A builder of vertical take-off cargo and survey drones needs an electric lift motor for each of its propellers. The motor must start, hover and land the aircraft many times a day, outdoors, in rain and dust. The same motor has to serve propellers that turn either way.

It bolts to an existing airframe pad: a flat face with four M5 screws on a 45 mm circle, whose threads must be in the motor. Some propellers have a 10 mm centre bore and bolt straight on, with M3 on a 20 mm circle or M5 on a 30 mm circle. Others have only the centre bore and are clamped on an M10 stud, with hubs up to 20 mm thick. A position sensor may be added later at the pad, on two M2 screws 28 mm apart.

The aircraft's controller is sensorless, gives 70 A steadily and 160 A for 10 s, and takes 8 mm bullet plugs on 100 mm leads.

The maker is a precision machine shop with a hand winding bench. It has no winding machine, and its moulds must open and shut without slides.

| Item | Target or limit |
|---|---|
| Yearly volume | 1,000 |
| Supply | 12 lithium cells, 44.4 V nominal |
| Speed constant | 180 rpm/V |
| Torque | 3 N m sustained, 7 N m peak |
| Thrust carried | 9 kg sustained, 210 N peak |
| Input power, sustained | 1,400 W |
| Protection | IP35 |
| Winding insulation test | 500 V |
| Diameter, without leads | 100 mm at most |
| Length, pad to shaft tip | 75 mm at most |
| Length with stud fitted | 140 mm at most |
| Mass with stud parts and plugs | 1,150 g at most |

## Design

**What the numbers ask for**

180 rpm/V on 44.4 V is 8,000 rpm unloaded, and fixes the torque constant at 60/(2π × 180) = 0.053 N m/A. So 3 N m takes 57 A and 7 N m takes 132 A, both inside the controller's 70 and 160 A. Thrust pulls the rotor away from the airframe with 210 N at peak. Mass and length are tight, so the torque has to come from diameter.

**Rotor outside or inside**

I put the rotor outside, on an 80 mm stator 20 mm long. At 7 N m the air gap then carries 7/(2π × 0.04² × 0.02) = 35 kPa of shear, and 15 kPa at 3 N m. An inner rotor in a 100 mm housing, with the same slots and yoke, has its gap at about 34 mm radius. It needs a 28 mm stack and about 1.7 times the stator volume. Core and copper already weigh about 400 g, so that adds some 280 g, more than the limit leaves.

Twenty-eight poles keep the iron thin. Fourteen would double the flux per pole and need a flux ring 3 mm thick instead of 1.5 mm, about 80 g more. The price is 14 × 8,000/60 = 1,870 Hz in the stator, so the sheets are 0.2 mm thick, in NO20. Eddy loss goes with thickness squared, so this is a third of the loss of 0.35 mm sheet. A hundred sheets a motor is 100,000 a year, which pays for a progressive die. The 4 mm teeth carry 0.114 mWb over 80 mm², or 1.4 T.

**Winding by hand**

Each of the 24 teeth gets nine turns of seven 0.45 mm strands, fed through a slot mouth that is 1.8 mm wide after coating. Half the coils are wound the other way, so each path of four coils is one unbroken bundle. Two paths in parallel make a phase, joined in delta. With 36 turns, an estimated 0.114 mWb a pole and a winding factor of 0.93, the constant is 14 × 36 × 0.93 × 0.000114 = 0.053 V s/rad, or 179 rpm/V. Eight turns would give 201. The magnets are N38UH, because N42UH has about 5% more remanence and would give 170 rpm/V, 6% short.

At 57 A each path carries about 13 A, or 12 A/mm², and the coils lose about 47 W. At 7 N m that is (7/3)² times more, 255 W, which heats 130 g of copper by 5 K a second. The peak is therefore for seconds only, and the motor needs forced air.

**Air through the motor, either way round**

The rotor cap is a centrifugal fan. Its twelve vanes are radial, because swept blades would pump well in only one direction. Air enters by four windows and 24 slots, 2 mm wide, in the base. It passes the coils and the ducts inside the stator seat, goes through a laser-cut inlet plate, and leaves at the rim by two gaps of 2 mm. The bell hangs on the vanes' outer feet, 2 mm high and about 2 mm wide. At 7 N m each takes 7/0.0395/12 = 15 N, under 4 MPa of shear.

Open windows and a single 5 mm gap at the rim would let in a 2.5 mm probe. So each window keeps a floor 1.5 mm thick with three slots 2.2 mm wide, and a 1 mm ring, left standing on the vanes, divides the outlet. At 9,070 rpm, the unloaded speed on full cells (12 × 4.2 V × 180 rpm/V), the ring sees 2,700 × (0.0448 × 950)² Pa, or 4.9 MPa. The slots leave two thirds of the windows' area, and the ring four fifths of the outlet's.

The base is one piece of 6061-T6, turned and milled from both ends, with the keyway milled from the side: mounting cross, fins, stator seat and bearing tube. A casting would still need its mounting face, stator seat, bearing seats and threads machined. The core is bonded to its 52 mm seat. The bond sees 7/0.026 = 270 N over 3,270 mm², under 0.1 MPa, and a 2 mm key backs it up.

**Holding the rotor against thrust**

A side load at the propeller's seat acts 43 mm beyond the upper bearings, which stand 32 mm from the lower one. The upper end takes 2.3 times that load and the lower end 1.3 times, so I fit two 6901 bearings above and one below. The lower one is pressed in and takes all the thrust on a shoulder. The upper pair slides, on a wave spring compressed 0.8 mm at 62 N/mm: 50 N, in the direction of the thrust. The lower bearing sees 260 N at peak.

Thrust runs from the cap under the shaft's head, down the shaft, and through two M2.5 screws and a retaining cap to the lower inner ring. At 0.4 N m each screw pulls 0.4/(0.2 × 0.0025) = 800 N, so 1,600 N clamps the inner rings and spacer against 210 N of thrust. A circlip in a groove with 0.7 mm of float is clamped in the same stack. It holds the rotor if the screws let go. Torque goes from the bell through the cap to the propeller, and the shaft carries none of it.

The shaft is 420 stainless, turned, hardened and ground. The magnets are bought N38UH arcs, bonded in an S355 ring between fingers on the cap. At 9,070 rpm each pushes outward with 0.003 × 0.042 × 950² = 114 N. With its own weight the ring sees about 31 MPa from spin.

**The propeller's two seats**

The cap's face takes the M3 and M5 patterns, and the shaft's tip is a 10 mm pilot. For clamped hubs there is a 7075-T6 adapter with an M10 stud. I could make right- and left-hand studs, but that doubles the stock. Instead, two flats on the stud key the clamping plate, so a slipping hub can't turn the nut. At 12 N m, with 2 N m allowed for its lock, the nut pulls 10/(0.2 × 0.010) = 5 kN. At a friction of 0.15 the two faces hold 0.15 × 5,000 × (14.6 + 10.5 mm) = 19 N m, with the serrations not counted.

**Leads**

The winding strands run out as the leads, 28 to each, so there is no joint before the plug. Twelve path ends and six jumpers lie in a moulded trough under the coils. The leads leave radially through a grommet, 43 mm clear of the cap's propeller face and 64 mm clear of the adapter's propeller seat. A screwed clamp squeezes the grommet by 0.8 mm. The trough and the grommet are moulded in plain two-part tools, so neither has an undercut.

**Assembly and service**

The lower bearing goes into the base, then spacer, spring and upper pair. The wound stator drops on, with leads and grommet sliding into an open notch, and the clamp closes it. The rotor is built and balanced apart, then let down in a guide against the pull of the magnets. Shim, washer, circlip and retaining cap go on from the mounting face. For service the same two screws and the circlip release the rotor, once the motor is off the airframe.

**Check against the brief**

- Volume: 1,000 a year suits machined parts, one die and two small moulds. Hand winding of 24,000 coils is the main labour.
- Diameter: met, 90 mm against 100 mm. Length: met, 67.1 mm against 75 mm, and 125.6 mm against 140 mm with the stud.
- Mass: met. The budget is 977 g, and the parts add up to about 1,030 g, 5% over that budget but under 1,150 g.
- Speed constant: not shown yet, but estimated at about 179 rpm/V. A back-EMF test has to confirm it, and stack height is left to trim with.
- Torque, and 1,400 W sustained: the currents fit the controller, but temperature is to be tested. The flux ring runs at 1.5 to 1.9 T, near saturation, which may cost some peak torque. A field calculation at 132 A has to settle the ring's thickness before release.
- Thrust: met on clamp force, 1,600 N against 210 N; the lower bearing's life under thrust, with many flights a day, is to be worked out and tested. The two small screws rely on thread locker, with the circlip behind them.
- IP35: met against solids by the sizes. The openings are 2.2 mm in the windows, 2 mm in the base's slots and at the fan outlet, and 1 mm under the bell, so a 2.5 mm probe stays out. The wire notch at the pad, 8.8 by 3 mm, does let it in to the shaft's end, but the lower bearing's shield closes the motor there. Against water it isn't shown. Coatings protect the parts, but the bearings' metal shields don't seal, so they must give way to contact seals (6901-2RS), and the water jet is to be tested. The narrow openings cost air, and the temperature test has to show that enough is left.
- 500 V insulation: to be tested on each wound stator, over a 0.25 mm resin coat.
- Supply and plugs: met, with 170 A bullets on 100 mm leads.
- Airframe, propeller and sensor patterns: met, with four M5 on 45 mm, M5 on 30 mm, M3 on 20 mm and two M2 28 mm apart. Hubs up to 24 mm fit the stud, against 20 mm asked.
- Supply risk: the common M270-35A is a 0.35 mm grade, so the 0.2 mm sheets are listed in a thin one, NO20 to EN 10303. Its delivery has to be confirmed.

design.py (build123d, millimetres) builds the pieces and their assembly, and ends with product, the parts list, where each made piece names the folder of its shop programs. Its other words: bodies: what moves as one, the first standing still; joins: how the copies of a body hold; joints: a tree, each at 0 in the pose drawn; flexible: thin and springy; cables: drawn only; order: each copy with the way it comes from, and how far; show: about six seconds of the product at work; stands: false if it is held, hung or bolted down; mounted: what a wall, door or bench holds; part_of: the larger machine; in_place: wound, tied or threaded where it sits; carries: the load of its use; yearly: how many are made in a year; spec: the ratings, loads, sizes and flows of such a product; drives: what moves each axis; tools: tool points with their payload. Part 1 of 2:

FILE: design.py
"""Outrunner lift motor for VTOL drones: 80 x 20 stator, 24 slots, 28 poles, 180 rpm/V on 12 cells, 90 x 67.1, 872 g.

Every piece but the key and those on the leads has its z along the motor's axis, from the mounting face toward the propeller.
A size named ..._AT is a depth behind the mounting face.
"""

import math

from build123d import *


MOTOR_D = 90
MOTOR_L = 67.1  # mounting face to the tip of the shaft
LEAD_IN = 0.5
EDGE = 0.3
PITCH = {2: 0.4, 2.5: 0.45, 3: 0.5, 5: 0.8, 10: 1.5}  # ISO metric coarse threads

# Base: mounting cross
ARMS = 4
CROSS_SPAN = 55
ARM_W = 10
ARM_TIP_R = 4
ARM_ROOT_R = 3
HUB_D = 27
MOUNT_PCD = 45
MOUNT_M = 5
MOUNT_DEEP = 10
RECESS_D = 24.2
RECESS_DEEP = 5.5
CROWN_H = 3  # depth of the scallops and the wire notch
SCALLOP_W = 4.5
SCALLOP_MOUTH_R = 1.2
SENSOR_PCD = 28
SENSOR_M = 2
SENSOR_DEEP = 4
NOTCH_W = 8.8
NOTCH_ANGLE = 43
NOTCH_R = 0.5

# Base: finned disc
FINS = 24
FIN_T = 1
FIN_AT = 7
FIN_BEVEL_W = 2.3
FIN_BEVEL_H = 3.3
FIN_TIP_R = 1.2
BAY_ROOT_R = 24
BAY_CORNER_R = 2.2
DISC_AT = 12
DISC_T = 1.5
VENT_W = 2
VENT_FROM = 28
VENT_TO = 43.2
VENT_DEEP = 2
WINDOW_R = 22.3
WINDOW_CORNER_R = 3
WINDOW_CHAMFER = 1
WINDOW_CHAMFER_END = 2.1  # the cone at each end of the chamfer stands this far from the arm
GRILLE_T = 1.5  # floor of a window
GRILLE_W = 2.2  # its slots keep out a 2.5 mm probe
GRILLE_SLOTS = {14.8: 36, 17.9: 48, 21: 44}  # radius of each slot, and the degrees between the centres of its round ends
LEDGE_R = 40.4

# Base: the side toward the rotor
LEDGE_AT = 15
SKIRT_T = 2
SKIRT_END_AT = 22.5
SHOULDER_D = 55
SEAT_D = 52
DUCT_R = 24.5  # air ducts inside the stator seat
DUCT_AT = 15.5
DUCT_CORNER_R = 4.5
RIB_T = 3
TUBE_END_AT = 48
BEARING_PRESS = 0.01  # the lower seat is K7: this bearing locates the rotor and takes the thrust
BEARING_SLIDE = 0.02  # the upper seat is G7: the pair floats in it, on the wave spring
TUBE_BORE = 22  # the shoulders touch the outer rings only
EXIT_ANGLE = 45
EXIT_W = 17.5
HOLLOW_W = 11  # the skirt is hollowed all round but for a boss at the leads' exit
HOLLOW_END = 30  # degrees from the exit to the centre of each round end

BEARING_BORE = 12
BEARING_D = 24
BEARING_W = 6
INNER_RING_D = 15.8
SHIELD_D = 21.8
SHIELD_RIM = 0.35
SHIELD_NICKS = 13
SHIELD_NICK_W = 0.2

# Wave spring behind the upper pair: 2 mm high when free, 62 N/mm, so 50 N of preload, the same way as the thrust
SPRING_D = 23.6
SPRING_BORE = 19.8
SPRING_T = 0.4
SPRING_H = 1.2  # as fitted
SPRING_WAVES = 3

# Stator
TEETH = 24
STATOR_D = 80
STACK_AT = 26
SHEETS = 100
SHEET_T = 0.2  # thin, for the iron runs at up to 1,870 Hz
BOND = 0.1  # room for the 180 C adhesive, on the diameter of a seat
YOKE_R = 28.5
TOOTH_W = 4
SHOE_R = 38.6
SHOE_W = 7.8
SLOT_CORNER_R = 0.5
COAT_T = 0.25
POLE_COAT_T = 0.05
KEY_B = 2  # parallel key DIN 6885 A 2 x 2 x 10
KEY_L = 10
KEY_SEAT_DEEP = 1.2
KEY_SLOT_DEEP = 1
KEY_SLOT_W = 2.05
KEY_CHAMFER = 0.2

# Winding: nine turns a tooth, four teeth in series, two paths in parallel, in delta
# It is wound by hand with seven strands of 0.45 mm, which are fed through the 1.8 mm slot openings and fill half of each slot
WIRE_D = 1.2  # one wire with the copper section of the seven strands
WIRE_PITCH = 1.25
INNER_TURNS = 7  # two more lie over them
CROSSOVER = 1  # the turn up into the second layer stands this much further out
TAIL_L = 2.4
WINDING = "AabBCcaABbcC" * 2  # capitals are coils and small letters reverse coils, wound the other way round
DELTA = {"A": "UV", "B": "VW", "C": "WU"}
SLEEVED_D = 2  # jumpers and path ends run in varnished glass sleeving of 1.5 mm bore
LANE_R = 29.8  # of the innermost of them
LINK_AT = 21.3  # the wire from a tooth to its neighbour passes under the end turns

COVER_D = 74.5
COVER_CORNER_R = 2
COVER_AT = 14.4  # the air from the vents passes under it
COVER_RIM_AT = 19.5
COVER_T = 1
COVER_ROOT_R = 0.4
COVER_PLAY = 0.1  # round the base's shoulder and under the foot
COVER_DRAFT = 0.6  # degrees

# Leads: they leave radially, square to the axis, and are clamped in the rim
LEAD_D = 4.4  # 28 strands, 3 mm across, in a silicone sleeve with a 0.7 mm wall
LEAD_PITCH = 5.4
LEAD_BEND_R = 13.5
LEAD_SLEEVE_L = 3
GROMMET_H = 6.8  # free; its bores slip over the leads until the clamp closes
GROMMET_SQUEEZE = 0.8
GROMMET_EAR = 1.4
CLAMP_W = 30
CLAMP_T = 1.5  # of its bridge, legs and feet
CLAMP_PLAY = 0.2
CLAMP_SCREW_M = 2
CLAMP_SCREW_L = 5
CLAMP_SCREW_HEAD_H = 2
CLAMP_SCREW_HOLE = 2.4
CLAMP_SCREW_ANGLE = 17
CLAMP_TAP_DEEP = 4.2
PLUG_D = 8  # bullet plug
PLUG_PIN_L = 12
PLUG_CUP_D = 8.6
PLUG_CUP_L = 9
PLUG_SLIT = 0.5
SHRINK_T = 0.4
SHRINK_NECK_L = 7
PLUG_OUT = 125
PLUG_PITCH = 10.5

# Rotor ring
POLES = 28
AIR_GAP = 0.5
MAGNET_W = 7.2
MAGNET_L = 20
MAGNET_BOND = 0.05
BELL_D = 89.6
RING_BORE = 86.6
RING_PRESS = 0.08  # before the ring is plated
BELL_BORE = 82.6
BELL_GAP = 1  # to the base's skirt
END_RING_T = 1

# Rotor cap; heights are from the tips of its fingers
FINGER_H = 3
FINGER_PLAY = 0.1
SPIGOT_H = 6.5
BOSS_D = 22
NOSE_H = 0.5  # the boss bears on the top bearing's inner ring only
FAN_SEAT_H = 10
OUTLET_H = 12
OUTLET_GAP = 2  # two gaps, with a ring between them, keep out a 2.5 mm probe
FAN_ROOF_H = 17
OUTLET_ROOT_D = 79
ROOF_T = 1.5
ROOF_RISE = 0.8
CAP_HUB_D = 40
VANES = 12  # radial, for either way of turning
VANE_T = 1.5
VANE_CORNER_R = 3.2
PROP_FACE_D = 40
PROP_OUTER_PCD = 30  # eight M5
PROP_OUTER_HOLES = 8
PROP_OUTER_M = 5
PROP_INNER_PCD = 20  # four M3
PROP_INNER_HOLES = 4
PROP_INNER_M = 3
PROP_INNER_DEEP = 6

# Fan plate
FAN_PLATE_D = 82
FAN_PLATE_T = 1
FAN_PLATE_PLAY = 0.3
INLET_PCD = 46
INLET_W = 7.5
INLET_ARC = 7
FAN_SCREW_PCD = 32
FAN_SCREW_ANGLE = 66
FAN_SCREW_M = 2.5
FAN_SCREW_L = 6
FAN_SCREW_HOLE = 2.9

# Shaft and what retains it
SHAFT_D = 13  # in the rotor cap, so that the journal passes through unscored
SHAFT_PRESS = 0.03
SHAFT_HEAD_D = 14.5
HEAD_SEAT_DEEP = 2
HEAD_PLAY = 0.2  # round the head, and under the propeller face
PILOT_D = 10  # fits a propeller's 10 mm bore
PILOT_PLAY = 0.03
PILOT_L = 4
RELIEF_W = 1
RELIEF_DEEP = 0.25
SLIP = 0.1  # on the diameter of what slides over the shaft
JOURNAL_PLAY = 0.01  # g6, so that the journal slides through the three inner rings
SPACER_D = 14.5
COLLAR_D = 21.6  # two collars keep the spacer on the axis while the shaft is out
COLLAR_W = 2
COLLAR_IN = 2.5  # from each end
RETAINER_AT = 0.3
RETAINER_D = 14.5
RETAINER_T = 4.2
RETAINER_CUP = 1.7
RETAINER_DRAW = 0.6  # the cup's floor stays clear of the shaft, so the screws (0.4 N m, 800 N each) clamp the inner rings
RETAINER_SCREW_M = 2.5
RETAINER_SCREW_L = 8
RETAINER_SCREW_HOLE = 2.7
RETAINER_SCREW_PITCH = 6.8
RETAINER_SCREW_HEAD = 5.6
SHAFT_TAP_DEEP = 7.5
WASHER_D = 19.5
WASHER_T = 1
WASHER_PLAY = 0.3
SHIM_D = 18  # DIN 988, keeps the washer off the shield
SHIM_T = 0.5
CLIP_T = 1  # circlip 12 x 1 with low lugs
CLIP_LUG = 2.6
CLIP_B = 1.6
CLIP_HOLE = 1.3
CLIP_WIDE = 3.2
CLIP_GROOVE = 11.5  # DIN 471
CLIP_FLOAT = (0.2, 0.5)  # in its groove, outward and inward: the circlip passes the clamp on at any length of the stack
CLIP_LUG_R = 0.7
CLIP_GAP = 2.7
CLIP_ANGLE = 40

# Propeller adapter, with its plate and nut
ADAPTER_D = 42
ADAPTER_H = 21.5
ADAPTER_GRIP = 16  # under the heads of the M5 x 25 screws
ADAPTER_BORE_DEEP = 12
ADAPTER_SCREWS = 4
ADAPTER_SCREW_L = 25
ADAPTER_SCREW_HOLE = 5.5
ADAPTER_SCREW_SEAT = 9
FLUTE_PCD = 37  # four flutes lighten the flange
FLUTE_D = 14
FLUTE_H = 17.5  # they stop short of the propeller's seat
SERRATIONS = 24  # radial 90 degree grooves in the seat
SERRATION_DEEP = 0.5
SERRATION_FROM = 9.5
STUD_M = 10  # M10 x 1.5
STUD_L = 41  # the thread passes through the nut's lock on hubs up to 24 mm thick
STUD_AF = 8.5  # two flats key the plate, so that no torque reaches the nut in either way of turning
STUD_PLAIN = 3
STUD_CHAMFER = 1.2
PROP_PLATE_D = 30
PROP_PLATE_T = 4
PROP_PLATE_PLAY = 0.2
PROP_PLATE_CORNER_R = 1.6
PROP_PLATE_HOLE = 3.4
NUT_AF = 16  # ISO 7040 M10, tightened to 12 N m: 5 kN on the hub, which slips at 19 N m
NUT_HEX_H = 8.4
NUT_H = 11.4
NUT_COLLAR_D = 15

# Worked out from the sizes above
RIM_R = MOTOR_D / 2
FIN_ANGLE = 360 / FINS
TOOTH_ANGLE = 360 / TEETH
KEY_ANGLE = TOOTH_ANGLE / 2  # under the first tooth
LOWER_SEAT_D = BEARING_D - BEARING_PRESS
UPPER_SEAT_D = BEARING_D + BEARING_SLIDE
JOURNAL_D = BEARING_BORE - JOURNAL_PLAY
DISC_BACK_AT = DISC_AT + DISC_T
STACK_H = SHEETS * SHEET_T
SEAT_END_AT = STACK_AT + STACK_H + LEAD_IN
KEY_AT = STACK_AT + STACK_H / 2
SHAFT_END_AT = RETAINER_AT + RETAINER_T - RETAINER_CUP + RETAINER_DRAW
CLIP_AT = RETAINER_AT + RETAINER_T
WASHER_AT = CLIP_AT + CLIP_T
SHIM_AT = WASHER_AT + WASHER_T
BEARINGS_AT = (SHIM_AT + SHIM_T, TUBE_END_AT - 2 * BEARING_W, TUBE_END_AT - BEARING_W)
SPACER_AT = BEARINGS_AT[0] + BEARING_W
SPACER_L = BEARINGS_AT[1] - SPACER_AT
SPRING_AT = BEARINGS_AT[1] - SPRING_H
PROP_FACE_AT = MOTOR_L - PILOT_L
CAP_AT = STACK_AT + MAGNET_L - FINGER_H
CAP_H = PROP_FACE_AT - CAP_AT
BOSS_H = TUBE_END_AT + NOSE_H - CAP_AT
END_RING_AT = SKIRT_END_AT + BELL_GAP
RING_AT = END_RING_AT + END_RING_T
RING_L = CAP_AT + SPIGOT_H - RING_AT
END_RING_H = STACK_AT - END_RING_AT - BOND
FAN_PLATE_AT = CAP_AT + FAN_SEAT_H - FAN_PLATE_T
SHAFT_L = MOTOR_L - SHAFT_END_AT
JOURNAL_L = CAP_AT + BOSS_H + RELIEF_W - SHAFT_END_AT
SHAFT_HEAD_Z = PROP_FACE_AT - HEAD_SEAT_DEEP - SHAFT_END_AT
PILOT_Z = PROP_FACE_AT - HEAD_PLAY - SHAFT_END_AT
CLIP_SLOT = CLIP_T + sum(CLIP_FLOAT)
CLIP_SLOT_Z = CLIP_AT - CLIP_FLOAT[0] - SHAFT_END_AT
HOLLOW_R = RIM_R - SKIRT_T - HOLLOW_W / 2
BRIDGE_AT = LEDGE_AT + GROMMET_H - GROMMET_SQUEEZE
CLAMP_AT = BRIDGE_AT - CLAMP_SCREW_HEAD_H  # the screws' heads end level with the bridge
CLAMP_H = BRIDGE_AT + CLAMP_T - CLAMP_AT
GROMMET_R = LEDGE_R - GROMMET_EAR
LEAD_SLEEVE_D = LEAD_D + 2 * SHRINK_T
LEAD_AT = (LEDGE_AT + BRIDGE_AT) / 2
TROUGH_AT = COVER_AT + COVER_T
COVER_PARTING_AT = COVER_AT + COVER_CORNER_R
LEAD_SIDE = {"V": -LEAD_PITCH, "U": 0, "W": LEAD_PITCH}
UP = (Align.CENTER, Align.CENTER, Align.MIN)


def polar(r, angle):
    return Vector(r, 0).rotate(Axis.Z, angle)


MOUNT_HOLES = [polar(MOUNT_PCD / 2, k * 360 / ARMS) for k in range(ARMS)]
SENSOR_HOLES = [polar(SENSOR_PCD / 2, angle) for angle in (0, 180)]
RETAINER_HOLES = [polar(RETAINER_SCREW_PITCH / 2, angle) for angle in (90, 270)]
FAN_HOLES = [polar(FAN_SCREW_PCD / 2, angle) for angle in (FAN_SCREW_ANGLE, 180 - FAN_SCREW_ANGLE, 180 + FAN_SCREW_ANGLE, -FAN_SCREW_ANGLE)]
PROP_OUTER = [polar(PROP_OUTER_PCD / 2, k * 360 / PROP_OUTER_HOLES) for k in range(PROP_OUTER_HOLES)]
PROP_INNER = [polar(PROP_INNER_PCD / 2, 180 / PROP_OUTER_HOLES + k * 360 / PROP_INNER_HOLES) for k in range(PROP_INNER_HOLES)]
CLAMP_HOLES = [polar((LEDGE_R + RIM_R) / 2, side * CLAMP_SCREW_ANGLE) for side in (1, -1)]
CLAMP_TAPS = [p.rotate(Axis.Z, EXIT_ANGLE) for p in CLAMP_HOLES]
ADAPTER_HOLES = PROP_OUTER[:: PROP_OUTER_HOLES // ADAPTER_SCREWS]


def drilled(thread, deep):
    """Depth of the hole under a blind thread."""
    return deep + 3 * PITCH[thread]


def radius_of(vertex):
    return math.hypot(vertex.X, vertex.Y)


def corners(sketch, *places):
    """The corners of a section that lie nearest to these places."""
    return [sketch.vertices().sort_by_distance(place)[0] for place in places]


def bay(inner, outer, angle, rib, inner_corner, outer_corner=0):
    """The room between two radial ribs, of which the first lies on the x axis."""
    apex = polar(rib / 2 / math.sin(math.radians(angle / 2)), angle / 2)
    with BuildSketch(mode=Mode.PRIVATE) as room:
        Circle(outer)
        Circle(inner, mode=Mode.SUBTRACT)
        Polygon(apex, apex + polar(2 * outer, 0), apex + polar(2 * outer, angle), align=None, mode=Mode.INTERSECT)
        fillet(room.vertices().sort_by(radius_of)[:2], inner_corner)
        if outer_corner:
            fillet(room.vertices().sort_by(radius_of)[-2:], outer_corner)
    return room.sketch


# ---------------------------------------------------------------- base


def cross_outline():
    with BuildSketch(mode=Mode.PRIVATE) as cross:
        Circle(HUB_D / 2)
        RectangleRounded(CROSS_SPAN, ARM_W, ARM_TIP_R)
        RectangleRounded(ARM_W, CROSS_SPAN, ARM_TIP_R)
        fillet(cross.vertices().group_by(radius_of)[0], ARM_ROOT_R)
    return cross.sketch


def crown_outline():
    """The mounting face: the cross, less the recess, the scallops for a sensor's screws and the notch for its wire."""
    with BuildSketch(mode=Mode.PRIVATE) as crown:
        add(cross_outline())
        Circle(RECESS_D / 2, mode=Mode.SUBTRACT)
        SlotCenterToCenter(SENSOR_PCD, SCALLOP_W, mode=Mode.SUBTRACT)
        fillet(crown.vertices().filter_by(lambda v: abs(abs(v.Y) - SCALLOP_W / 2) < 0.01 and radius_of(v) < HUB_D / 2), SCALLOP_MOUTH_R)
        with Locations(Rot(Z=NOTCH_ANGLE)):
            Rectangle(HUB_D, NOTCH_W, align=(Align.MIN, Align.CENTER), mode=Mode.SUBTRACT)
        way, across = polar(1, NOTCH_ANGLE), polar(1, NOTCH_ANGLE + 90)
        fillet(crown.vertices().filter_by(lambda v: abs(abs(across.dot(Vector(v))) - NOTCH_W / 2) < 0.001 and way.dot(Vector(v)) > 0), NOTCH_R)
    return crown.sketch


def fin_bay():
    return bay(BAY_ROOT_R, RIM_R + 2 * BAY_CORNER_R, FIN_ANGLE, FIN_T, BAY_CORNER_R)


def arm_bay():
    """The shorter bay beside an arm, which wraps round the corner of its tip."""
    tip = Vector(CROSS_SPAN / 2 - ARM_TIP_R, ARM_W / 2 - ARM_TIP_R)
    flanks = []
    for angle, side in ((0, 1), (FIN_ANGLE, -1)):
        along, across = polar(1, angle), polar(side, angle + 90)
        run = tip.dot(along) + math.sqrt((ARM_TIP_R + BAY_CORNER_R) ** 2 - (FIN_T / 2 + BAY_CORNER_R - tip.dot(across)) ** 2)
        foot = along * run + across * FIN_T / 2
        on_tip = tip + (foot + across * BAY_CORNER_R - tip).normalized() * ARM_TIP_R
        flanks.append((along * (RIM_R + 2 * BAY_CORNER_R) + across * FIN_T / 2, foot, on_tip))
    (end_a, foot_a, tip_a), (end_b, foot_b, tip_b) = flanks
    with BuildSketch(mode=Mode.PRIVATE) as room:
        with BuildLine():
            Polyline(foot_a, end_a, end_b, foot_b)
            RadiusArc(foot_b, tip_b, -BAY_CORNER_R)
            RadiusArc(tip_b, tip_a, ARM_TIP_R)
            RadiusArc(tip_a, foot_a, -BAY_CORNER_R)
        make_face()
    return room.sketch


def window():
    return bay(HUB_D / 2, WINDOW_R, 360 / ARMS, ARM_W, ARM_ROOT_R, WINDOW_CORNER_R)


def window_rim():
    """The window's outer edge, one chamfer's width inside it, closed by a chord clear of the arms."""
    reach, corner = WINDOW_R - WINDOW_CHAMFER, WINDOW_CORNER_R - WINDOW_CHAMFER
    centre = polar(reach - corner, math.degrees(math.asin((ARM_W / 2 + WINDOW_CORNER_R) / (reach - corner))))
    end = centre + polar(corner, -math.degrees(math.asin((WINDOW_CORNER_R - WINDOW_CHAMFER_END) / corner)))
    bend = centre.normalized() * reach
    with BuildSketch(mode=Mode.PRIVATE) as rim:
        with BuildLine():
            RadiusArc(end, bend, -corner)
            RadiusArc(bend, (bend.Y, bend.X), -reach)
            RadiusArc((bend.Y, bend.X), (end.Y, end.X), -corner)
            Line((end.Y, end.X), end)
        make_face()
    return rim.sketch


def window_slot(radius, arc):
    with BuildSketch(mode=Mode.PRIVATE) as opening:
        with BuildLine():
            middle = CenterArc((0, 0), radius, 180 / ARMS - arc / 2, arc)
        SlotArc(middle, GRILLE_W)
    return opening.sketch


def duct():
    return bay(HUB_D / 2, DUCT_R, 360 / ARMS, RIB_T, DUCT_CORNER_R, DUCT_CORNER_R)


def base_section():
    """Half section of the base above the cross."""
    with BuildSketch(mode=Mode.PRIVATE) as section:
        Polygon(
            (0, FIN_AT), (RIM_R - FIN_BEVEL_W, FIN_AT), (RIM_R, FIN_AT + FIN_BEVEL_H), (RIM_R, SKIRT_END_AT),
            (LEDGE_R, SKIRT_END_AT), (LEDGE_R, DISC_BACK_AT),
            (SHOULDER_D / 2, DISC_BACK_AT), (SHOULDER_D / 2, STACK_AT), (SEAT_D / 2, STACK_AT), (SEAT_D / 2, SEAT_END_AT),
            (HUB_D / 2, SEAT_END_AT), (HUB_D / 2, TUBE_END_AT), (0, TUBE_END_AT), align=None)
        fillet(corners(section, (RIM_R - FIN_BEVEL_W, FIN_AT)), FIN_TIP_R)
        chamfer(corners(section, (SEAT_D / 2, SEAT_END_AT)), LEAD_IN)
        chamfer(corners(section, (RIM_R, SKIRT_END_AT)), EDGE)
    return section.sketch


def skirt_hollow():
    """Thins the skirt above the ledge, and leaves the boss for the lead clamp on the x axis."""
    with BuildSketch(mode=Mode.PRIVATE) as hollow:
        with BuildLine():
            middle = CenterArc((0, 0), HOLLOW_R, HOLLOW_END, 360 - 2 * HOLLOW_END)
        SlotArc(middle, HOLLOW_W)
    return hollow.sketch


def bearing_bore():
    """Half section of the bore: a seat for 6901 bearings at each end, with a shoulder between."""
    lower, upper = LOWER_SEAT_D / 2, UPPER_SEAT_D / 2
    with BuildSketch(mode=Mode.PRIVATE) as section:
        Polygon(
            (0, CROWN_H), (RECESS_D / 2, CROWN_H), (RECESS_D / 2, RECESS_DEEP), (lower, RECESS_DEEP + LEAD_IN), (lower, SPACER_AT),
            (TUBE_BORE / 2, SPACER_AT), (TUBE_BORE / 2, SPRING_AT), (upper, SPRING_AT), (upper, TUBE_END_AT - LEAD_IN),
            (upper + LEAD_IN, TUBE_END_AT), (0, TUBE_END_AT), align=None)
    return section.sketch


def make_base():
    with BuildPart() as base:
        # mounting cross
        extrude(crown_outline(), CROWN_H)
        chamfer(base.faces().sort_by(Axis.Z)[0].edges(), EDGE)
        extrude(Pos(Z=CROWN_H) * cross_outline(), FIN_AT - CROWN_H)
        # disc, skirt, stator seat and bearing tube
        revolve(Plane.XZ * base_section())
        revolve(Plane.XZ * bearing_bore(), mode=Mode.SUBTRACT)
        # bays between the fins
        with BuildSketch(Plane.XY.offset(FIN_AT)):
            with PolarLocations(0, ARMS):
                add(arm_bay())
                add(arm_bay().mirror(Plane.XZ).faces()[0])
                for k in range(1, FINS // ARMS - 1):
                    add(fin_bay(), rotation=k * FIN_ANGLE)
        extrude(amount=DISC_AT - FIN_AT, dir=(0, 0, 1), mode=Mode.SUBTRACT)
        # vent slots, which end blind over the ledge
        with BuildSketch(Plane.XY.offset(DISC_AT)):
            with PolarLocations((VENT_FROM + VENT_TO) / 2, FINS, FIN_ANGLE / 2):
                SlotOverall(VENT_TO - VENT_FROM, VENT_W)
        extrude(amount=VENT_DEEP, mode=Mode.SUBTRACT)
        # windows with slotted floors, and the ducts behind them
        with BuildSketch(Plane.XY.offset(FIN_AT)):
            with PolarLocations(0, ARMS):
                add(window())
        extrude(amount=DUCT_AT - GRILLE_T - FIN_AT, mode=Mode.SUBTRACT)
        with BuildSketch(Plane.XY.offset(FIN_AT)):
            with PolarLocations(0, ARMS):
                for radius, arc in GRILLE_SLOTS.items():
                    add(window_slot(radius, arc))
        extrude(amount=DUCT_AT - FIN_AT, mode=Mode.SUBTRACT)
        with BuildSketch(Plane.XY.offset(FIN_AT)):
            with PolarLocations(0, ARMS):
                add(window_rim())
            offset(amount=2 * WINDOW_CHAMFER)
        extrude(amount=1.5 * WINDOW_CHAMFER, taper=45, mode=Mode.SUBTRACT)
        with BuildSketch(Plane.XY.offset(DUCT_AT)):
            with PolarLocations(0, ARMS):
                add(duct())
        extrude(amount=SEAT_END_AT - DUCT_AT, mode=Mode.SUBTRACT)
        # hollow of the skirt, notches for the leads' grommet and clamp, and the keyway
        with BuildSketch(Plane.XY.offset(LEDGE_AT)):
            add(skirt_hollow(), rotation=EXIT_ANGLE)
        extrude(amount=SKIRT_END_AT - LEDGE_AT, mode=Mode.SUBTRACT)
        for floor, wide in ((LEDGE_AT, EXIT_W), (CLAMP_AT, CLAMP_W + CLAMP_PLAY)):
            with Locations(Rot(Z=EXIT_ANGLE) * Pos(RIM_R, 0, floor)):
                Box(2 * HOLLOW_W, wide, SKIRT_END_AT - floor, align=UP, mode=Mode.SUBTRACT)
        with BuildSketch(key_seat()):
            SlotOverall(KEY_L, KEY_B)
        extrude(amount=KEY_B, mode=Mode.SUBTRACT)
        # tapped holes
        for places, at, thread, deep in ((MOUNT_HOLES, 0, MOUNT_M, MOUNT_DEEP), (SENSOR_HOLES, CROWN_H, SENSOR_M, SENSOR_DEEP)):
            with Locations([Pos(p.X, p.Y, at) for p in places]):
                Cylinder(thread / 2, drilled(thread, deep), align=UP, mode=Mode.SUBTRACT)
        with Locations([Pos(p.X, p.Y, CLAMP_AT) for p in CLAMP_TAPS]):
            Hole(CLAMP_SCREW_M / 2, drilled(CLAMP_SCREW_M, CLAMP_TAP_DEEP))
    return base.part


def key_seat():
    return Plane(polar(SEAT_D / 2 - KEY_SEAT_DEEP, KEY_ANGLE) + Vector(0, 0, KEY_AT), x_dir=(0, 0, 1), z_dir=polar(1, KEY_ANGLE))


# ---------------------------------------------------------------- stator


def slot_corners():
    """A winding slot that lies on the x axis, as (x, y, corner radius), out through its opening."""
    half = TOOTH_ANGLE / 2
    root = (YOKE_R - TOOTH_W / 2 * math.sin(math.radians(half))) / math.cos(math.radians(half))
    on_tooth = [(root, TOOTH_W / 2, SLOT_CORNER_R), (SHOE_R, TOOTH_W / 2, SLOT_CORNER_R), (SHOE_R, SHOE_W / 2, EDGE), (STATOR_D / 2 + 1, SHOE_W / 2, 0)]
    side = [(Vector(x, y).rotate(Axis.Z, -half), r) for x, y, r in on_tooth]
    return [(p.X, p.Y, r) for p, r in side] + [(p.X, -p.Y, r) for p, r in side[::-1]]


def core_outline():
    """The stator's outline, with a tooth on the x axis."""
    with BuildSketch(mode=Mode.PRIVATE) as slot:
        Polygon(*[(x, y) for x, y, _ in slot_corners()], align=None)
        for x, y, r in slot_corners():
            if r:
                fillet(corners(slot, (x, y)), r)
    with BuildSketch(mode=Mode.PRIVATE) as core:
        Circle(STATOR_D / 2)
        with PolarLocations(0, TEETH, TOOTH_ANGLE / 2):
            add(slot.sketch, mode=Mode.SUBTRACT)
    return core.sketch


def make_lamination():
    with BuildPart() as lamination:
        with BuildSketch():
            add(core_outline())
            Circle((SEAT_D + BOND) / 2, mode=Mode.SUBTRACT)
            with Locations((SEAT_D / 2, 0)):
                RectangleRounded(2 * KEY_SLOT_DEEP, KEY_SLOT_W, KEY_CHAMFER, mode=Mode.SUBTRACT)
        extrude(amount=SHEET_T)
    return lamination.part


def make_core_insulation():
    """The resin coat in the slots and on both ends of the stack, and thinly over the pole faces against rust; the bore is sealed by its adhesive."""
    with BuildPart() as coat:
        with BuildSketch(Plane.XY.offset(-COAT_T)):
            add(core_outline())
            offset(amount=COAT_T)
            Circle(STATOR_D / 2 + POLE_COAT_T, mode=Mode.INTERSECT)
            Circle(SHOULDER_D / 2 + COAT_T, mode=Mode.SUBTRACT)
        extrude(amount=STACK_H + 2 * COAT_T)
        extrude(core_outline(), STACK_H, mode=Mode.SUBTRACT)
    return coat.part


def coil_runs():
    """Where the wire runs along its tooth, in the order of winding: (radius, to the side)."""
    last, near = SHOE_R - COAT_T - WIRE_PITCH / 2, TOOTH_W / 2 + COAT_T + WIRE_D / 2
    far, nested = near + WIRE_PITCH, near + WIRE_PITCH * math.cos(math.radians(30))
    inner = [(last - k * WIRE_PITCH, side * near) for k in reversed(range(INNER_TURNS)) for side in (1, -1)]
    return inner + [(last, far), (last - WIRE_PITCH, -far), (last - WIRE_PITCH, far), (last - 2.5 * WIRE_PITCH, -nested)]


def coil_levels():
    """Where each run begins and ends along the stack: the start tail, the end turns and the finish tail."""
    turns = [-COAT_T if k % 2 else STACK_H + COAT_T for k in range(len(coil_runs()) - 1)]
    turns[2 * INNER_TURNS - 1] -= CROSSOVER
    return [-TAIL_L, *turns, -TAIL_L]


def make_coil():
    runs, levels = coil_runs(), coil_levels()
    with BuildPart() as coil:
        with BuildLine() as wire:
            for k, run in enumerate(runs):
                straight = Line((*run, levels[k]), (*run, levels[k + 1]))
                if k + 1 < len(runs):
                    TangentArc(straight @ 1, (*runs[k + 1], levels[k + 1]), tangent=straight % 1)
        with BuildSketch(Plane((*runs[0], levels[0]))):
            Circle(WIRE_D / 2)
        sweep(path=wire.wire())
    return coil.part


def make_reverse_coil():
    with BuildPart() as coil:
        mirror(make_coil(), Plane.XZ)
    return coil.part


def cover_section():
    lean = math.tan(math.radians(COVER_DRAFT))
    foot, top, rim = DISC_BACK_AT + COVER_PLAY, STACK_AT - COAT_T, COVER_D / 2
    neck = SHOULDER_D / 2 + COVER_PLAY
    bore, taper = neck + lean * (top - foot), lean * (COVER_RIM_AT - COVER_PARTING_AT)
    with BuildSketch(mode=Mode.PRIVATE) as section:
        with BuildLine():
            Polyline(
                (rim - COVER_T, COVER_PARTING_AT), (rim - COVER_T + taper, COVER_RIM_AT), (rim - taper, COVER_RIM_AT), (rim, COVER_PARTING_AT))
            RadiusArc((rim, COVER_PARTING_AT), (rim - COVER_CORNER_R, COVER_AT), COVER_CORNER_R)
            Polyline(
                (rim - COVER_CORNER_R, COVER_AT), (bore + COVER_T, COVER_AT), (bore + COVER_T - lean * (COVER_AT - foot), foot), (bore, foot), (neck, top),
                (neck + COVER_T, top), (bore + COVER_T, TROUGH_AT), (rim - COVER_CORNER_R, TROUGH_AT))
            RadiusArc((rim - COVER_CORNER_R, TROUGH_AT), (rim - COVER_T, COVER_PARTING_AT), COVER_T - COVER_CORNER_R)
        make_face()
        chamfer(corners(section, (bore, foot)), EDGE)
        fillet(corners(section, (bore + COVER_T, COVER_AT), (bore + COVER_T, TROUGH_AT)), COVER_ROOT_R)
    return section.sketch


def make_winding_cover():
    """A trough round the base's shoulder. Its inner wall is bonded to the core, and its foot holds the floor off the vents."""
    with BuildPart() as cover:
        revolve(Plane.XZ * cover_section())
        with BuildSketch(Plane.XY.offset(TROUGH_AT)):  # notch for the leads
            add(rim_segment(COVER_D / 2 - 2 * COVER_CORNER_R, RIM_R, EXIT_W))
        extrude(amount=COVER_RIM_AT - TROUGH_AT, mode=Mode.SUBTRACT)
    return cover.part


def make_key():
    with BuildPart() as key:
        with BuildSketch():
            SlotOverall(KEY_L, KEY_B)
        extrude(amount=KEY_B)
        chamfer(key.faces().sort_by(Axis.Z)[0].edges() + key.faces().sort_by(Axis.Z)[-1].edges(), KEY_CHAMFER)
    return key.part


def rim_segment(inner, outer, wide):
    """A piece of a ring about the motor's axis, on the x axis."""
    with BuildSketch(mode=Mode.PRIVATE) as segment:
        Circle(outer)
        Circle(inner, mode=Mode.SUBTRACT)
        Rectangle(MOTOR_D, wide, align=(Align.MIN, Align.CENTER), mode=Mode.INTERSECT)
    return segment.sketch


def make_grommet():
    """Goes on the leads at the bench and drops into the notch with the stator; its ears take a pull on the leads."""
    with BuildPart() as grommet:
        with BuildSketch(Plane.XY.offset(-GROMMET_H / 2)):
            add(rim_segment(GROMMET_R, RIM_R, EXIT_W))
            add(rim_segment(GROMMET_R, LEDGE_R, EXIT_W + 2 * GROMMET_EAR))
        extrude(amount=GROMMET_H)
        with Locations([Pos(RIM_R, side) * Rot(Y=90) for side in LEAD_SIDE.values()]):
            Hole(LEAD_D / 2)
    return grommet.part


def make_lead_clamp():
    """Closes the notch toward the bell, and squeezes the grommet on the leads."""
    with BuildPart() as clamp:
        extrude(rim_segment(LEDGE_R, RIM_R, CLAMP_W), CLAMP_H)
        with Locations((RIM_R, 0)):
            Box(2 * HOLLOW_W, EXIT_W, CLAMP_H - CLAMP_T, align=UP, mode=Mode.SUBTRACT)
        with Locations([(RIM_R, side * (EXIT_W / 2 + CLAMP_T + CLAMP_W / 2), CLAMP_T) for side in (1, -1)]):
            Box(2 * HOLLOW_W, CLAMP_W, CLAMP_H, align=UP, mode=Mode.SUBTRACT)
        with Locations(CLAMP_HOLES):
            Hole(CLAMP_SCREW_HOLE / 2)
    return clamp.part


def sleeve(outside, bore, length):
    with BuildPart() as tube:
        with BuildSketch():
            Circle(outside / 2)
            Circle(bore / 2, mode=Mode.SUBTRACT)
        extrude(amount=length)
    return tube.part


def make_lead_sleeve():
    """Bonds a lead's strands to its sleeve, lies on the cover's floor and butts against the grommet."""
    return sleeve(LEAD_SLEEVE_D, LEAD_D, LEAD_SLEEVE_L)


def make_bullet_plug():
    with BuildPart() as plug:
        Cylinder(PLUG_D / 2, PLUG_CUP_L + PLUG_PIN_L, align=UP)
        chamfer(plug.edges().sort_by(Axis.Z)[-1], 2 * LEAD_IN)
        Cylinder(PLUG_CUP_D / 2, PLUG_CUP_L, align=UP)
        Cylinder(LEAD_D / 2, PLUG_CUP_L - 2, align=UP, mode=Mode.SUBTRACT)  # the lead, in its solder
        with Locations((0, 0, PLUG_CUP_L + 1)):  # four spring leaves
            Cylinder(PLUG_D / 2 - 1, PLUG_PIN_L, align=UP, mode=Mode.SUBTRACT)
            with PolarLocations(0, 2, angular_range=180):
                Box(PLUG_CUP_D, PLUG_SLIT, PLUG_PIN_L, align=UP, mode=Mode.SUBTRACT)
    return plug.part


def make_plug_sleeve():
    cup, lead = PLUG_CUP_D / 2, LEAD_D / 2
    with BuildPart() as shrink:
        with BuildSketch(Plane.XZ):
            inside = [(lead, -SHRINK_NECK_L), (lead, -SHRINK_NECK_L / 2), (cup, 0), (cup, PLUG_CUP_L)]
            Polygon(*[(r + SHRINK_T, z) for r, z in inside], *inside[::-1], align=None)
        revolve()
    return shrink.part


# ---------------------------------------------------------------- bearings


def make_bearing_inner_ring():
    with BuildPart() as ring:
        add(sleeve(INNER_RING_D, BEARING_BORE, BEARING_W))
        chamfer(ring.edges().filter_by(GeomType.CIRCLE).group_by(SortBy.RADIUS)[0], EDGE)
    return ring.part


def make_bearing_outer_ring():
    with BuildPart() as ring:
        add(sleeve(BEARING_D, INNER_RING_D + SLIP, BEARING_W))
        chamfer(ring.edges().filter_by(GeomType.CIRCLE).group_by(SortBy.RADIUS)[-1], EDGE)
        for face in (Plane.XY, Plane((0, 0, BEARING_W), z_dir=(0, 0, -1))):  # the shields and their crimped rims
            with Locations(face):
                Cylinder(SHIELD_D / 2, EDGE / 3, align=UP, mode=Mode.SUBTRACT)
            with BuildSketch(face):
                Circle(SHIELD_D / 2 - SHIELD_RIM)
                with PolarLocations(SHIELD_D / 2 - SHIELD_RIM, SHIELD_NICKS, 90):
                    Rectangle(1.5 * SHIELD_RIM, SHIELD_NICK_W)
            extrude(amount=EDGE, mode=Mode.SUBTRACT)
    return ring.part


def make_spacer():
    with BuildPart() as spacer:
        add(sleeve(SPACER_D, BEARING_BORE + SLIP, SPACER_L))
        chamfer(spacer.edges().filter_by(GeomType.CIRCLE), EDGE)
        with Locations((0, 0, COLLAR_IN), (0, 0, SPACER_L - COLLAR_IN - COLLAR_W)):
            add(sleeve(COLLAR_D, SPACER_D, COLLAR_W))
        rims = spacer.edges().filter_by(GeomType.CIRCLE).group_by(SortBy.RADIUS)[-1].sort_by(Axis.Z)
        chamfer([rims[0], rims[-1]], EDGE)
    return spacer.part


def wave(radius):
    rise = (SPRING_H - SPRING_T) / 2
    return Edge.make_spline([polar(radius, a) + Vector(0, 0, rise + rise * math.cos(math.radians(SPRING_WAVES * a))) for a in range(0, 360, 10)], periodic=True)


def make_wave_spring():
    with BuildPart() as spring:
        extrude(Face.make_surface_from_curves(wave(SPRING_BORE / 2), wave(SPRING_D / 2)), amount=SPRING_T, dir=(0, 0, 1))
    return spring.part


# ---------------------------------------------------------------- rotor


def vane_bay():
    return bay(CAP_HUB_D / 2, BELL_BORE / 2, 360 / VANES, VANE_T, VANE_CORNER_R, VANE_CORNER_R)


def make_rotor_cap():
    rim, spigot, bore, seat = BELL_D / 2, (RING_BORE + RING_PRESS) / 2, BELL_BORE / 2, SHAFT_D / 2
    eave, head = FAN_ROOF_H + ROOF_T, (SHAFT_HEAD_D + HEAD_PLAY) / 2
    with BuildPart() as cap:
        with BuildSketch(Plane.XZ) as section:
            Polygon(
                (seat, BOSS_H - NOSE_H), (INNER_RING_D / 2, BOSS_H - NOSE_H), (INNER_RING_D / 2, BOSS_H),
                (BOSS_D / 2, BOSS_H), (BOSS_D / 2, FAN_SEAT_H), (bore, FAN_SEAT_H), (bore, 0), (spigot, 0),
                (spigot, SPIGOT_H), (rim, SPIGOT_H), (rim, eave), (PROP_FACE_D / 2, eave + ROOF_RISE), (PROP_FACE_D / 2, CAP_H),
                (head, CAP_H), (head, CAP_H - HEAD_SEAT_DEEP), (seat, CAP_H - HEAD_SEAT_DEEP), align=None)
            chamfer(corners(section, (spigot, 0), (rim, eave)), LEAD_IN)
            chamfer(corners(section, (seat, CAP_H - HEAD_SEAT_DEEP), (PROP_FACE_D / 2, CAP_H), (BOSS_D / 2, BOSS_H)), EDGE)
        revolve()
        # fan: twelve bays, and the two grooves that open them at the rim
        with BuildSketch(Plane.XY.offset(FAN_SEAT_H)):
            with PolarLocations(0, VANES):
                add(vane_bay())
        extrude(amount=FAN_ROOF_H - FAN_SEAT_H, mode=Mode.SUBTRACT)
        with Locations((0, 0, OUTLET_H), (0, 0, FAN_ROOF_H - OUTLET_GAP)):
            add(sleeve(MOTOR_D, OUTLET_ROOT_D, OUTLET_GAP), mode=Mode.SUBTRACT)
        # fingers that space the magnets
        with PolarLocations(bore, POLES):
            Box(2 * (rim - bore), MAGNET_W + FINGER_PLAY, FINGER_H, align=UP, mode=Mode.SUBTRACT)
        # tapped holes for the propeller and for the fan plate
        with Locations([Pos(p.X, p.Y, CAP_H) for p in PROP_OUTER]):
            Hole(PROP_OUTER_M / 2)
        with Locations([Pos(p.X, p.Y, CAP_H) for p in PROP_INNER]):
            Hole(PROP_INNER_M / 2, drilled(PROP_INNER_M, PROP_INNER_DEEP))
        with Locations([Pos(p.X, p.Y, FAN_SEAT_H) for p in FAN_HOLES]):
            Cylinder(FAN_SCREW_M / 2, drilled(FAN_SCREW_M, FAN_SCREW_L), align=UP, mode=Mode.SUBTRACT)
    return cap.part


def inlet():
    with BuildSketch(mode=Mode.PRIVATE) as opening:
        with BuildLine():
            middle = CenterArc((0, 0), INLET_PCD / 2, 180 / VANES - INLET_ARC / 2, INLET_ARC)
        SlotArc(middle, INLET_W)
    return opening.sketch


def make_fan_plate():
    with BuildPart() as plate:
        with BuildSketch():
            Circle(FAN_PLATE_D / 2)
            Circle((BOSS_D + FAN_PLATE_PLAY) / 2, mode=Mode.SUBTRACT)
            with PolarLocations(0, VANES):
                add(inlet(), mode=Mode.SUBTRACT)
            with Locations(FAN_HOLES):
                Circle(FAN_SCREW_HOLE / 2, mode=Mode.SUBTRACT)
        extrude(amount=FAN_PLATE_T)
    return plate.part


def make_flux_ring():
    with BuildPart() as ring:
        add(sleeve(BELL_D, RING_BORE, RING_L))
        chamfer(ring.edges().filter_by(GeomType.CIRCLE), EDGE)
    return ring.part


def make_magnet():
    with BuildPart() as magnet:
        with BuildSketch():
            Circle(RING_BORE / 2 - MAGNET_BOND)
            Circle(STATOR_D / 2 + AIR_GAP, mode=Mode.SUBTRACT)
            Rectangle(BELL_D, MAGNET_W, align=(Align.MIN, Align.CENTER), mode=Mode.INTERSECT)
        extrude(amount=MAGNET_L)
    return magnet.part


def make_end_ring():
    spigot = (RING_BORE - BOND) / 2
    with BuildPart() as ring:
        with BuildSketch(Plane.XZ) as section:
            Polygon((BELL_BORE / 2, 0), (BELL_D / 2, 0), (BELL_D / 2, END_RING_T), (spigot, END_RING_T), (spigot, END_RING_H), (BELL_BORE / 2, END_RING_H), align=None)
            chamfer(corners(section, (BELL_BORE / 2, 0), (BELL_D / 2, 0), (spigot, END_RING_H)), EDGE)
        revolve()
    return ring.part


def make_shaft():
    journal, seat, head, pilot = JOURNAL_D / 2, (SHAFT_D + SHAFT_PRESS) / 2, SHAFT_HEAD_D / 2, (PILOT_D - PILOT_PLAY) / 2
    with BuildPart() as shaft:
        with BuildSketch(Plane.XZ) as section:
            Polygon(
                (0, 0), (journal, 0), (journal, JOURNAL_L), (seat, JOURNAL_L), (seat, SHAFT_HEAD_Z), (head, SHAFT_HEAD_Z),
                (head, PILOT_Z), (pilot, PILOT_Z), (pilot, SHAFT_L), (0, SHAFT_L), align=None)
            chamfer(corners(section, (journal, 0), (seat, JOURNAL_L), (head, PILOT_Z)), EDGE)
            chamfer(corners(section, (pilot, SHAFT_L)), LEAD_IN)
            with Locations((journal, JOURNAL_L), (seat, SHAFT_HEAD_Z)):  # reliefs for the grinding wheel
                Rectangle(2 * RELIEF_DEEP, RELIEF_W, align=(Align.CENTER, Align.MAX), mode=Mode.SUBTRACT)
            with Locations((CLIP_GROOVE / 2, CLIP_SLOT_Z)):  # circlip groove
                Rectangle(journal, CLIP_SLOT, align=(Align.MIN, Align.MIN), mode=Mode.SUBTRACT)
        revolve()
        with Locations(RETAINER_HOLES):
            Cylinder(RETAINER_SCREW_M / 2, drilled(RETAINER_SCREW_M, SHAFT_TAP_DEEP), align=UP, mode=Mode.SUBTRACT)
    return shaft.part


def make_shim():
    return sleeve(SHIM_D, BEARING_BORE + SLIP / 2, SHIM_T)


def make_washer():
    return sleeve(WASHER_D, BEARING_BORE + WASHER_PLAY, WASHER_T)


def make_circlip():
    inner = CLIP_GROOVE / 2
    across = CLIP_GAP / 2 + CLIP_WIDE / 2
    with BuildPart() as ring:
        with BuildSketch() as flat:
            with Locations((0, 0.2 * CLIP_B)):
                Circle(inner + 0.8 * CLIP_B)  # off centre: the ring thins toward its lugs
            with Locations((-across, -0.6 * inner), (across, -0.6 * inner)):
                Rectangle(CLIP_WIDE, inner + CLIP_LUG, align=(Align.CENTER, Align.MAX))
            Circle(inner + CLIP_LUG, mode=Mode.INTERSECT)
            Circle(inner, mode=Mode.SUBTRACT)
            Rectangle(CLIP_GAP, inner + 2 * CLIP_LUG, align=(Align.CENTER, Align.MAX), mode=Mode.SUBTRACT)
            fillet(flat.vertices().group_by(radius_of)[-1], CLIP_LUG_R)
            down = math.sqrt((inner + CLIP_LUG / 2) ** 2 - across**2)
            with Locations((-across, -down), (across, -down)):
                Circle(CLIP_HOLE / 2, mode=Mode.SUBTRACT)  # for the pliers
        extrude(amount=CLIP_T)
    return ring.part


def make_retaining_cap():
    with BuildPart() as cap:
        Cylinder(RETAINER_D / 2, RETAINER_T, align=UP)
        chamfer(cap.edges().sort_by(Axis.Z)[0], EDGE / 2)
        with Locations((0, 0, RETAINER_T)):
            Hole((BEARING_BORE + SLIP) / 2, RETAINER_CUP)
        with Locations([Pos(p) * Rot(X=180) for p in RETAINER_HOLES]):
            CounterSinkHole(RETAINER_SCREW_HOLE / 2, RETAINER_SCREW_HEAD / 2, counter_sink_angle=90)
    return cap.part


def serration():
    """A vee groove along the x axis, under z = 0, with a round inner end."""
    with BuildPart(mode=Mode.PRIVATE) as groove:
        with BuildSketch(Plane.YZ.offset(SERRATION_FROM)):
            Polygon((0, -SERRATION_DEEP), (2 * SERRATION_DEEP, SERRATION_DEEP), (-2 * SERRATION_DEEP, SERRATION_DEEP), align=None)
        extrude(amount=ADAPTER_D / 2)
        with BuildSketch(Plane.YZ.offset(SERRATION_FROM)):
            Polygon((0, -SERRATION_DEEP), (2 * SERRATION_DEEP, SERRATION_DEEP), (0, SERRATION_DEEP), align=None)
        revolve(axis=Axis((SERRATION_FROM, 0, 0), (0, 0, 1)), revolution_arc=180)
    return groove.part


def make_adapter():
    flange, stud, bore = ADAPTER_D / 2, STUD_M / 2, (PILOT_D + PILOT_PLAY) / 2
    groove = serration()
    with BuildPart() as adapter:
        with BuildSketch(Plane.XZ) as section:
            Polygon(
                (bore, 0), (flange, 0), (flange, ADAPTER_H), (stud, ADAPTER_H), (stud, ADAPTER_H + STUD_L), (0, ADAPTER_H + STUD_L),
                (0, ADAPTER_BORE_DEEP), (bore, ADAPTER_BORE_DEEP), align=None)
            chamfer(corners(section, (bore, 0), (flange, 0)), LEAD_IN)
            chamfer(corners(section, (flange, ADAPTER_H)), EDGE)
            chamfer(corners(section, (stud, ADAPTER_H + STUD_L)), STUD_CHAMFER)
        revolve()
        # flats on the stud
        with Locations([(0, side * (STUD_AF + STUD_M) / 2, ADAPTER_H) for side in (1, -1)]):
            Box(STUD_M, STUD_M, STUD_L, align=UP, mode=Mode.SUBTRACT)
        # screw holes and flutes
        with Locations([Pos(p.X, p.Y, ADAPTER_H) for p in ADAPTER_HOLES]):
            CounterBoreHole(ADAPTER_SCREW_HOLE / 2, ADAPTER_SCREW_SEAT / 2, ADAPTER_H - ADAPTER_GRIP)
        with PolarLocations(FLUTE_PCD / 2, ADAPTER_SCREWS, 180 / ADAPTER_SCREWS):
            Cylinder(FLUTE_D / 2, FLUTE_H, align=UP, mode=Mode.SUBTRACT)
        # serrated seat
        with Locations((0, 0, ADAPTER_H)), PolarLocations(0, SERRATIONS):
            add(groove, mode=Mode.SUBTRACT)
    return adapter.part


def plate_hole():
    with BuildSketch(mode=Mode.PRIVATE) as hole:
        Circle((STUD_M + PROP_PLATE_PLAY) / 2)
        Rectangle(2 * STUD_M, STUD_AF + PROP_PLATE_PLAY, mode=Mode.INTERSECT)
        fillet(hole.vertices().filter_by(lambda v: abs(v.Y) > 1), PROP_PLATE_CORNER_R)
    return hole.sketch

def make_prop_plate():
    """Clamps the propeller under the nut and drives it by the stud's flats, or holds it with four M3 screws where no adapter is used."""
    with BuildPart() as plate:
        Cylinder(PROP_PLATE_D / 2, PROP_PLATE_T, align=UP)
        chamfer(plate.edges().filter_by(GeomType.CIRCLE), LEAD_IN)
        extrude(plate_hole(), PROP_PLATE_T, mode=Mode.SUBTRACT)
        with Locations(PROP_INNER):
            Hole(PROP_PLATE_HOLE / 2)
    return plate.part


# ---------------------------------------------------------------- screws and nut


def screw(thread, length, head, key, socket):
    """head: its outline from the shank to the rim of its top face; key and socket: across and depth of the hexagon."""
    tip, top = 0.6 * PITCH[thread], head[-1][1]
    with BuildPart() as bolt:
        with BuildSketch(Plane.XZ):
            Polygon((0, -length), (thread / 2 - tip, -length), (thread / 2, tip - length), *head, (0, top), align=None)
        revolve()
        with BuildSketch(Plane.XY.offset(top)):
            RegularPolygon(key / 2, 6, major_radius=False)
        extrude(amount=-socket, mode=Mode.SUBTRACT)
        for level, across in ((top, 1.1 * key), (top - socket, key)):  # the socket's lead-in and its floor
            with Locations((0, 0, level)):
                Cone(0, across / 2, across / 3, align=(Align.CENTER, Align.CENTER, Align.MAX), mode=Mode.SUBTRACT)
    return bolt.part


def make_retainer_screw():
    shank, head = RETAINER_SCREW_M / 2, RETAINER_SCREW_HEAD / 2
    return screw(RETAINER_SCREW_M, RETAINER_SCREW_L, [(shank, shank - head), (head, 0)], key=1.5, socket=1.1)


def make_fan_screw():
    return screw(FAN_SCREW_M, FAN_SCREW_L, [(FAN_SCREW_M / 2, 0), (2.35, 0), (2.35, 0.2), (2.15, 0.55), (1.6, 1.05), (1, 1.4)], key=1.5, socket=0.9)


def make_clamp_screw():
    return screw(CLAMP_SCREW_M, CLAMP_SCREW_L, [(CLAMP_SCREW_M / 2, 0), (1.9, 0), (1.9, 1.8), (1.75, CLAMP_SCREW_HEAD_H)], key=1.5, socket=1.1)


def make_adapter_screw():
    return screw(PROP_OUTER_M, ADAPTER_SCREW_L, [(PROP_OUTER_M / 2, 0), (4.25, 0), (4.25, 4.5), (3.85, 5)], key=4, socket=2.75)


def make_prop_nut():
    with BuildPart() as nut:
        Cylinder(NUT_AF / math.sqrt(3), NUT_HEX_H, align=UP)
        chamfer(nut.edges().filter_by(GeomType.CIRCLE), NUT_AF / math.sqrt(3) - NUT_COLLAR_D / 2)
        with BuildSketch():
            RegularPolygon(NUT_AF / 2, 6, major_radius=False)
        extrude(amount=NUT_HEX_H, mode=Mode.INTERSECT)
        Cylinder(NUT_COLLAR_D / 2, NUT_H, align=UP)
        fillet(nut.edges().sort_by(Axis.Z)[-1], 1.1)
        Hole(STUD_M / 2)
    return nut.part


# ---------------------------------------------------------------- places

MOTOR = Pos(0, 0, RIM_R) * Rot(X=-90)
EXIT = MOTOR * Rot(Z=EXIT_ANGLE)
FIRST_TOOTH = EXIT_ANGLE + TOOTH_ANGLE / 2
PLUGS = {phase: Pos(PLUG_OUT, LEAD_AT + side / LEAD_PITCH * PLUG_PITCH, PLUG_CUP_D / 2 + SHRINK_T) * Rot(Y=90) for phase, side in LEAD_SIDE.items()}
LEAD_SLEEVES = {
    phase: EXIT * Pos(math.sqrt(GROMMET_R**2 - (abs(side) + LEAD_SLEEVE_D / 2) ** 2) - LEAD_SLEEVE_L, side, LEAD_AT) * Rot(Y=90)
    for phase, side in LEAD_SIDE.items()}
COIL_TEETH = [k for k in range(TEETH) if WINDING[k].isupper()]
REVERSE_TEETH = [k for k in range(TEETH) if WINDING[k].islower()]
START, FINISH = 0, -1  # the first and the last run of a coil


def at(depth, angle=0):
    return MOTOR * Pos(Z=depth) * Rot(Z=angle)


def point(place, spot, way):
    """A point of a wire and its direction there, both given in the frame of place."""
    start = (place * Pos(spot)).position
    return ["stator", list(start), list(((place * Pos(Vector(spot) + Vector(way))).position - start).normalized())]


def tail_spot(tooth, run):
    """Radius and angle of a coil's start or finish."""
    x, y = coil_runs()[run]
    hand = 1 if tooth in COIL_TEETH else -1
    return math.hypot(x, y), FIRST_TOOTH + tooth * TOOTH_ANGLE + hand * math.degrees(math.atan2(y, x))


def tail(tooth, run):
    """The wire goes up into a coil's start, and comes down out of its finish."""
    radius, angle = tail_spot(tooth, run)
    return point(at(STACK_AT - TAIL_L, angle), (radius, 0), (0, 0, 1 if run == START else -1))


def link(tooth, neighbour):
    """From the finish of a coil to the start of the next, under its end turns."""
    (r0, a0), (r1, a1) = tail_spot(tooth, FINISH), tail_spot(neighbour, START)
    under = point(at(LINK_AT, (a0 + a1) / 2), ((r0 + r1) / 2, 0), (r1 - r0, math.radians(a1 - a0) * (r0 + r1) / 2, 0))
    return [tail(tooth, FINISH), under, tail(neighbour, START)]


def lane(start, stop, way, phase, layer):
    """A sleeved wire in the cover from one angle to another, if there is room between them. Each phase has a lane of two layers."""
    radius = LANE_R + list(DELTA).index(phase) * SLEEVED_D
    depth = TROUGH_AT + (layer + 0.5) * SLEEVED_D
    steps = math.ceil((stop - start) * way / (2 * TOOTH_ANGLE))
    return [point(at(depth, start + (stop - start) * k / steps), (radius, 0), (0, way, 0)) for k in range(steps + 1)] if steps > 0 else []


def paths():
    """Each of the six paths: its phase, its four teeth in the order of winding, and the way that this runs from the exit."""
    for half, way in ((range(TEETH // 2), 1), (range(TEETH - 1, TEETH // 2 - 1, -1), -1)):
        for phase in DELTA:
            yield phase, [k for k in half if WINDING[k].upper() == phase], way


def sleeved_wires(phase, teeth, way):
    """From a lead to the path's first coil, from its first pair of teeth to its second, and from its last coil back to the next lead."""
    into, out_of = DELTA[phase]
    rise = way * TOOTH_ANGLE
    near = lambda lead: EXIT_ANGLE + 180 * (1 - way) + (LEAD_SIDE[lead] / LEAD_PITCH + way) * TOOTH_ANGLE * 2 / 3
    angle = lambda k, run: tail_spot(teeth[k], run)[1]
    feed = [point(LEAD_SLEEVES[into], (0, 0, 0), (0, 0, -1)), *lane(near(into), angle(0, START) - rise, way, phase, 1), tail(teeth[0], START)]
    jumper = [tail(teeth[1], FINISH), *lane(angle(1, FINISH) + rise, angle(2, START) - rise, way, phase, 1), tail(teeth[2], START)]
    back = [tail(teeth[3], FINISH), *lane(angle(3, FINISH) - rise, near(out_of), -way, phase, 0), point(LEAD_SLEEVES[out_of], (0, 0, 0), (0, 0, 1))]
    return [feed, jumper, back]


def lead_wire(phase):
    side = LEAD_SIDE[phase]
    bend, turn = LEAD_BEND_R + LEAD_PITCH + side, math.radians(EXIT_ANGLE)
    return [
        point(LEAD_SLEEVES[phase], (0, 0, 0), (0, 0, 1)),
        point(EXIT, (RIM_R, side, LEAD_AT), (1, 0, 0)),
        point(EXIT, (RIM_R + bend * math.sin(turn), side - bend * (1 - math.cos(turn)), LEAD_AT), polar(1, -EXIT_ANGLE)),
        point(PLUGS[phase], (0, 0, -SHRINK_NECK_L), (0, 0, 1)),
        point(PLUGS[phase], (0, 0, PLUG_CUP_L / 2), (0, 0, 1)),
    ]
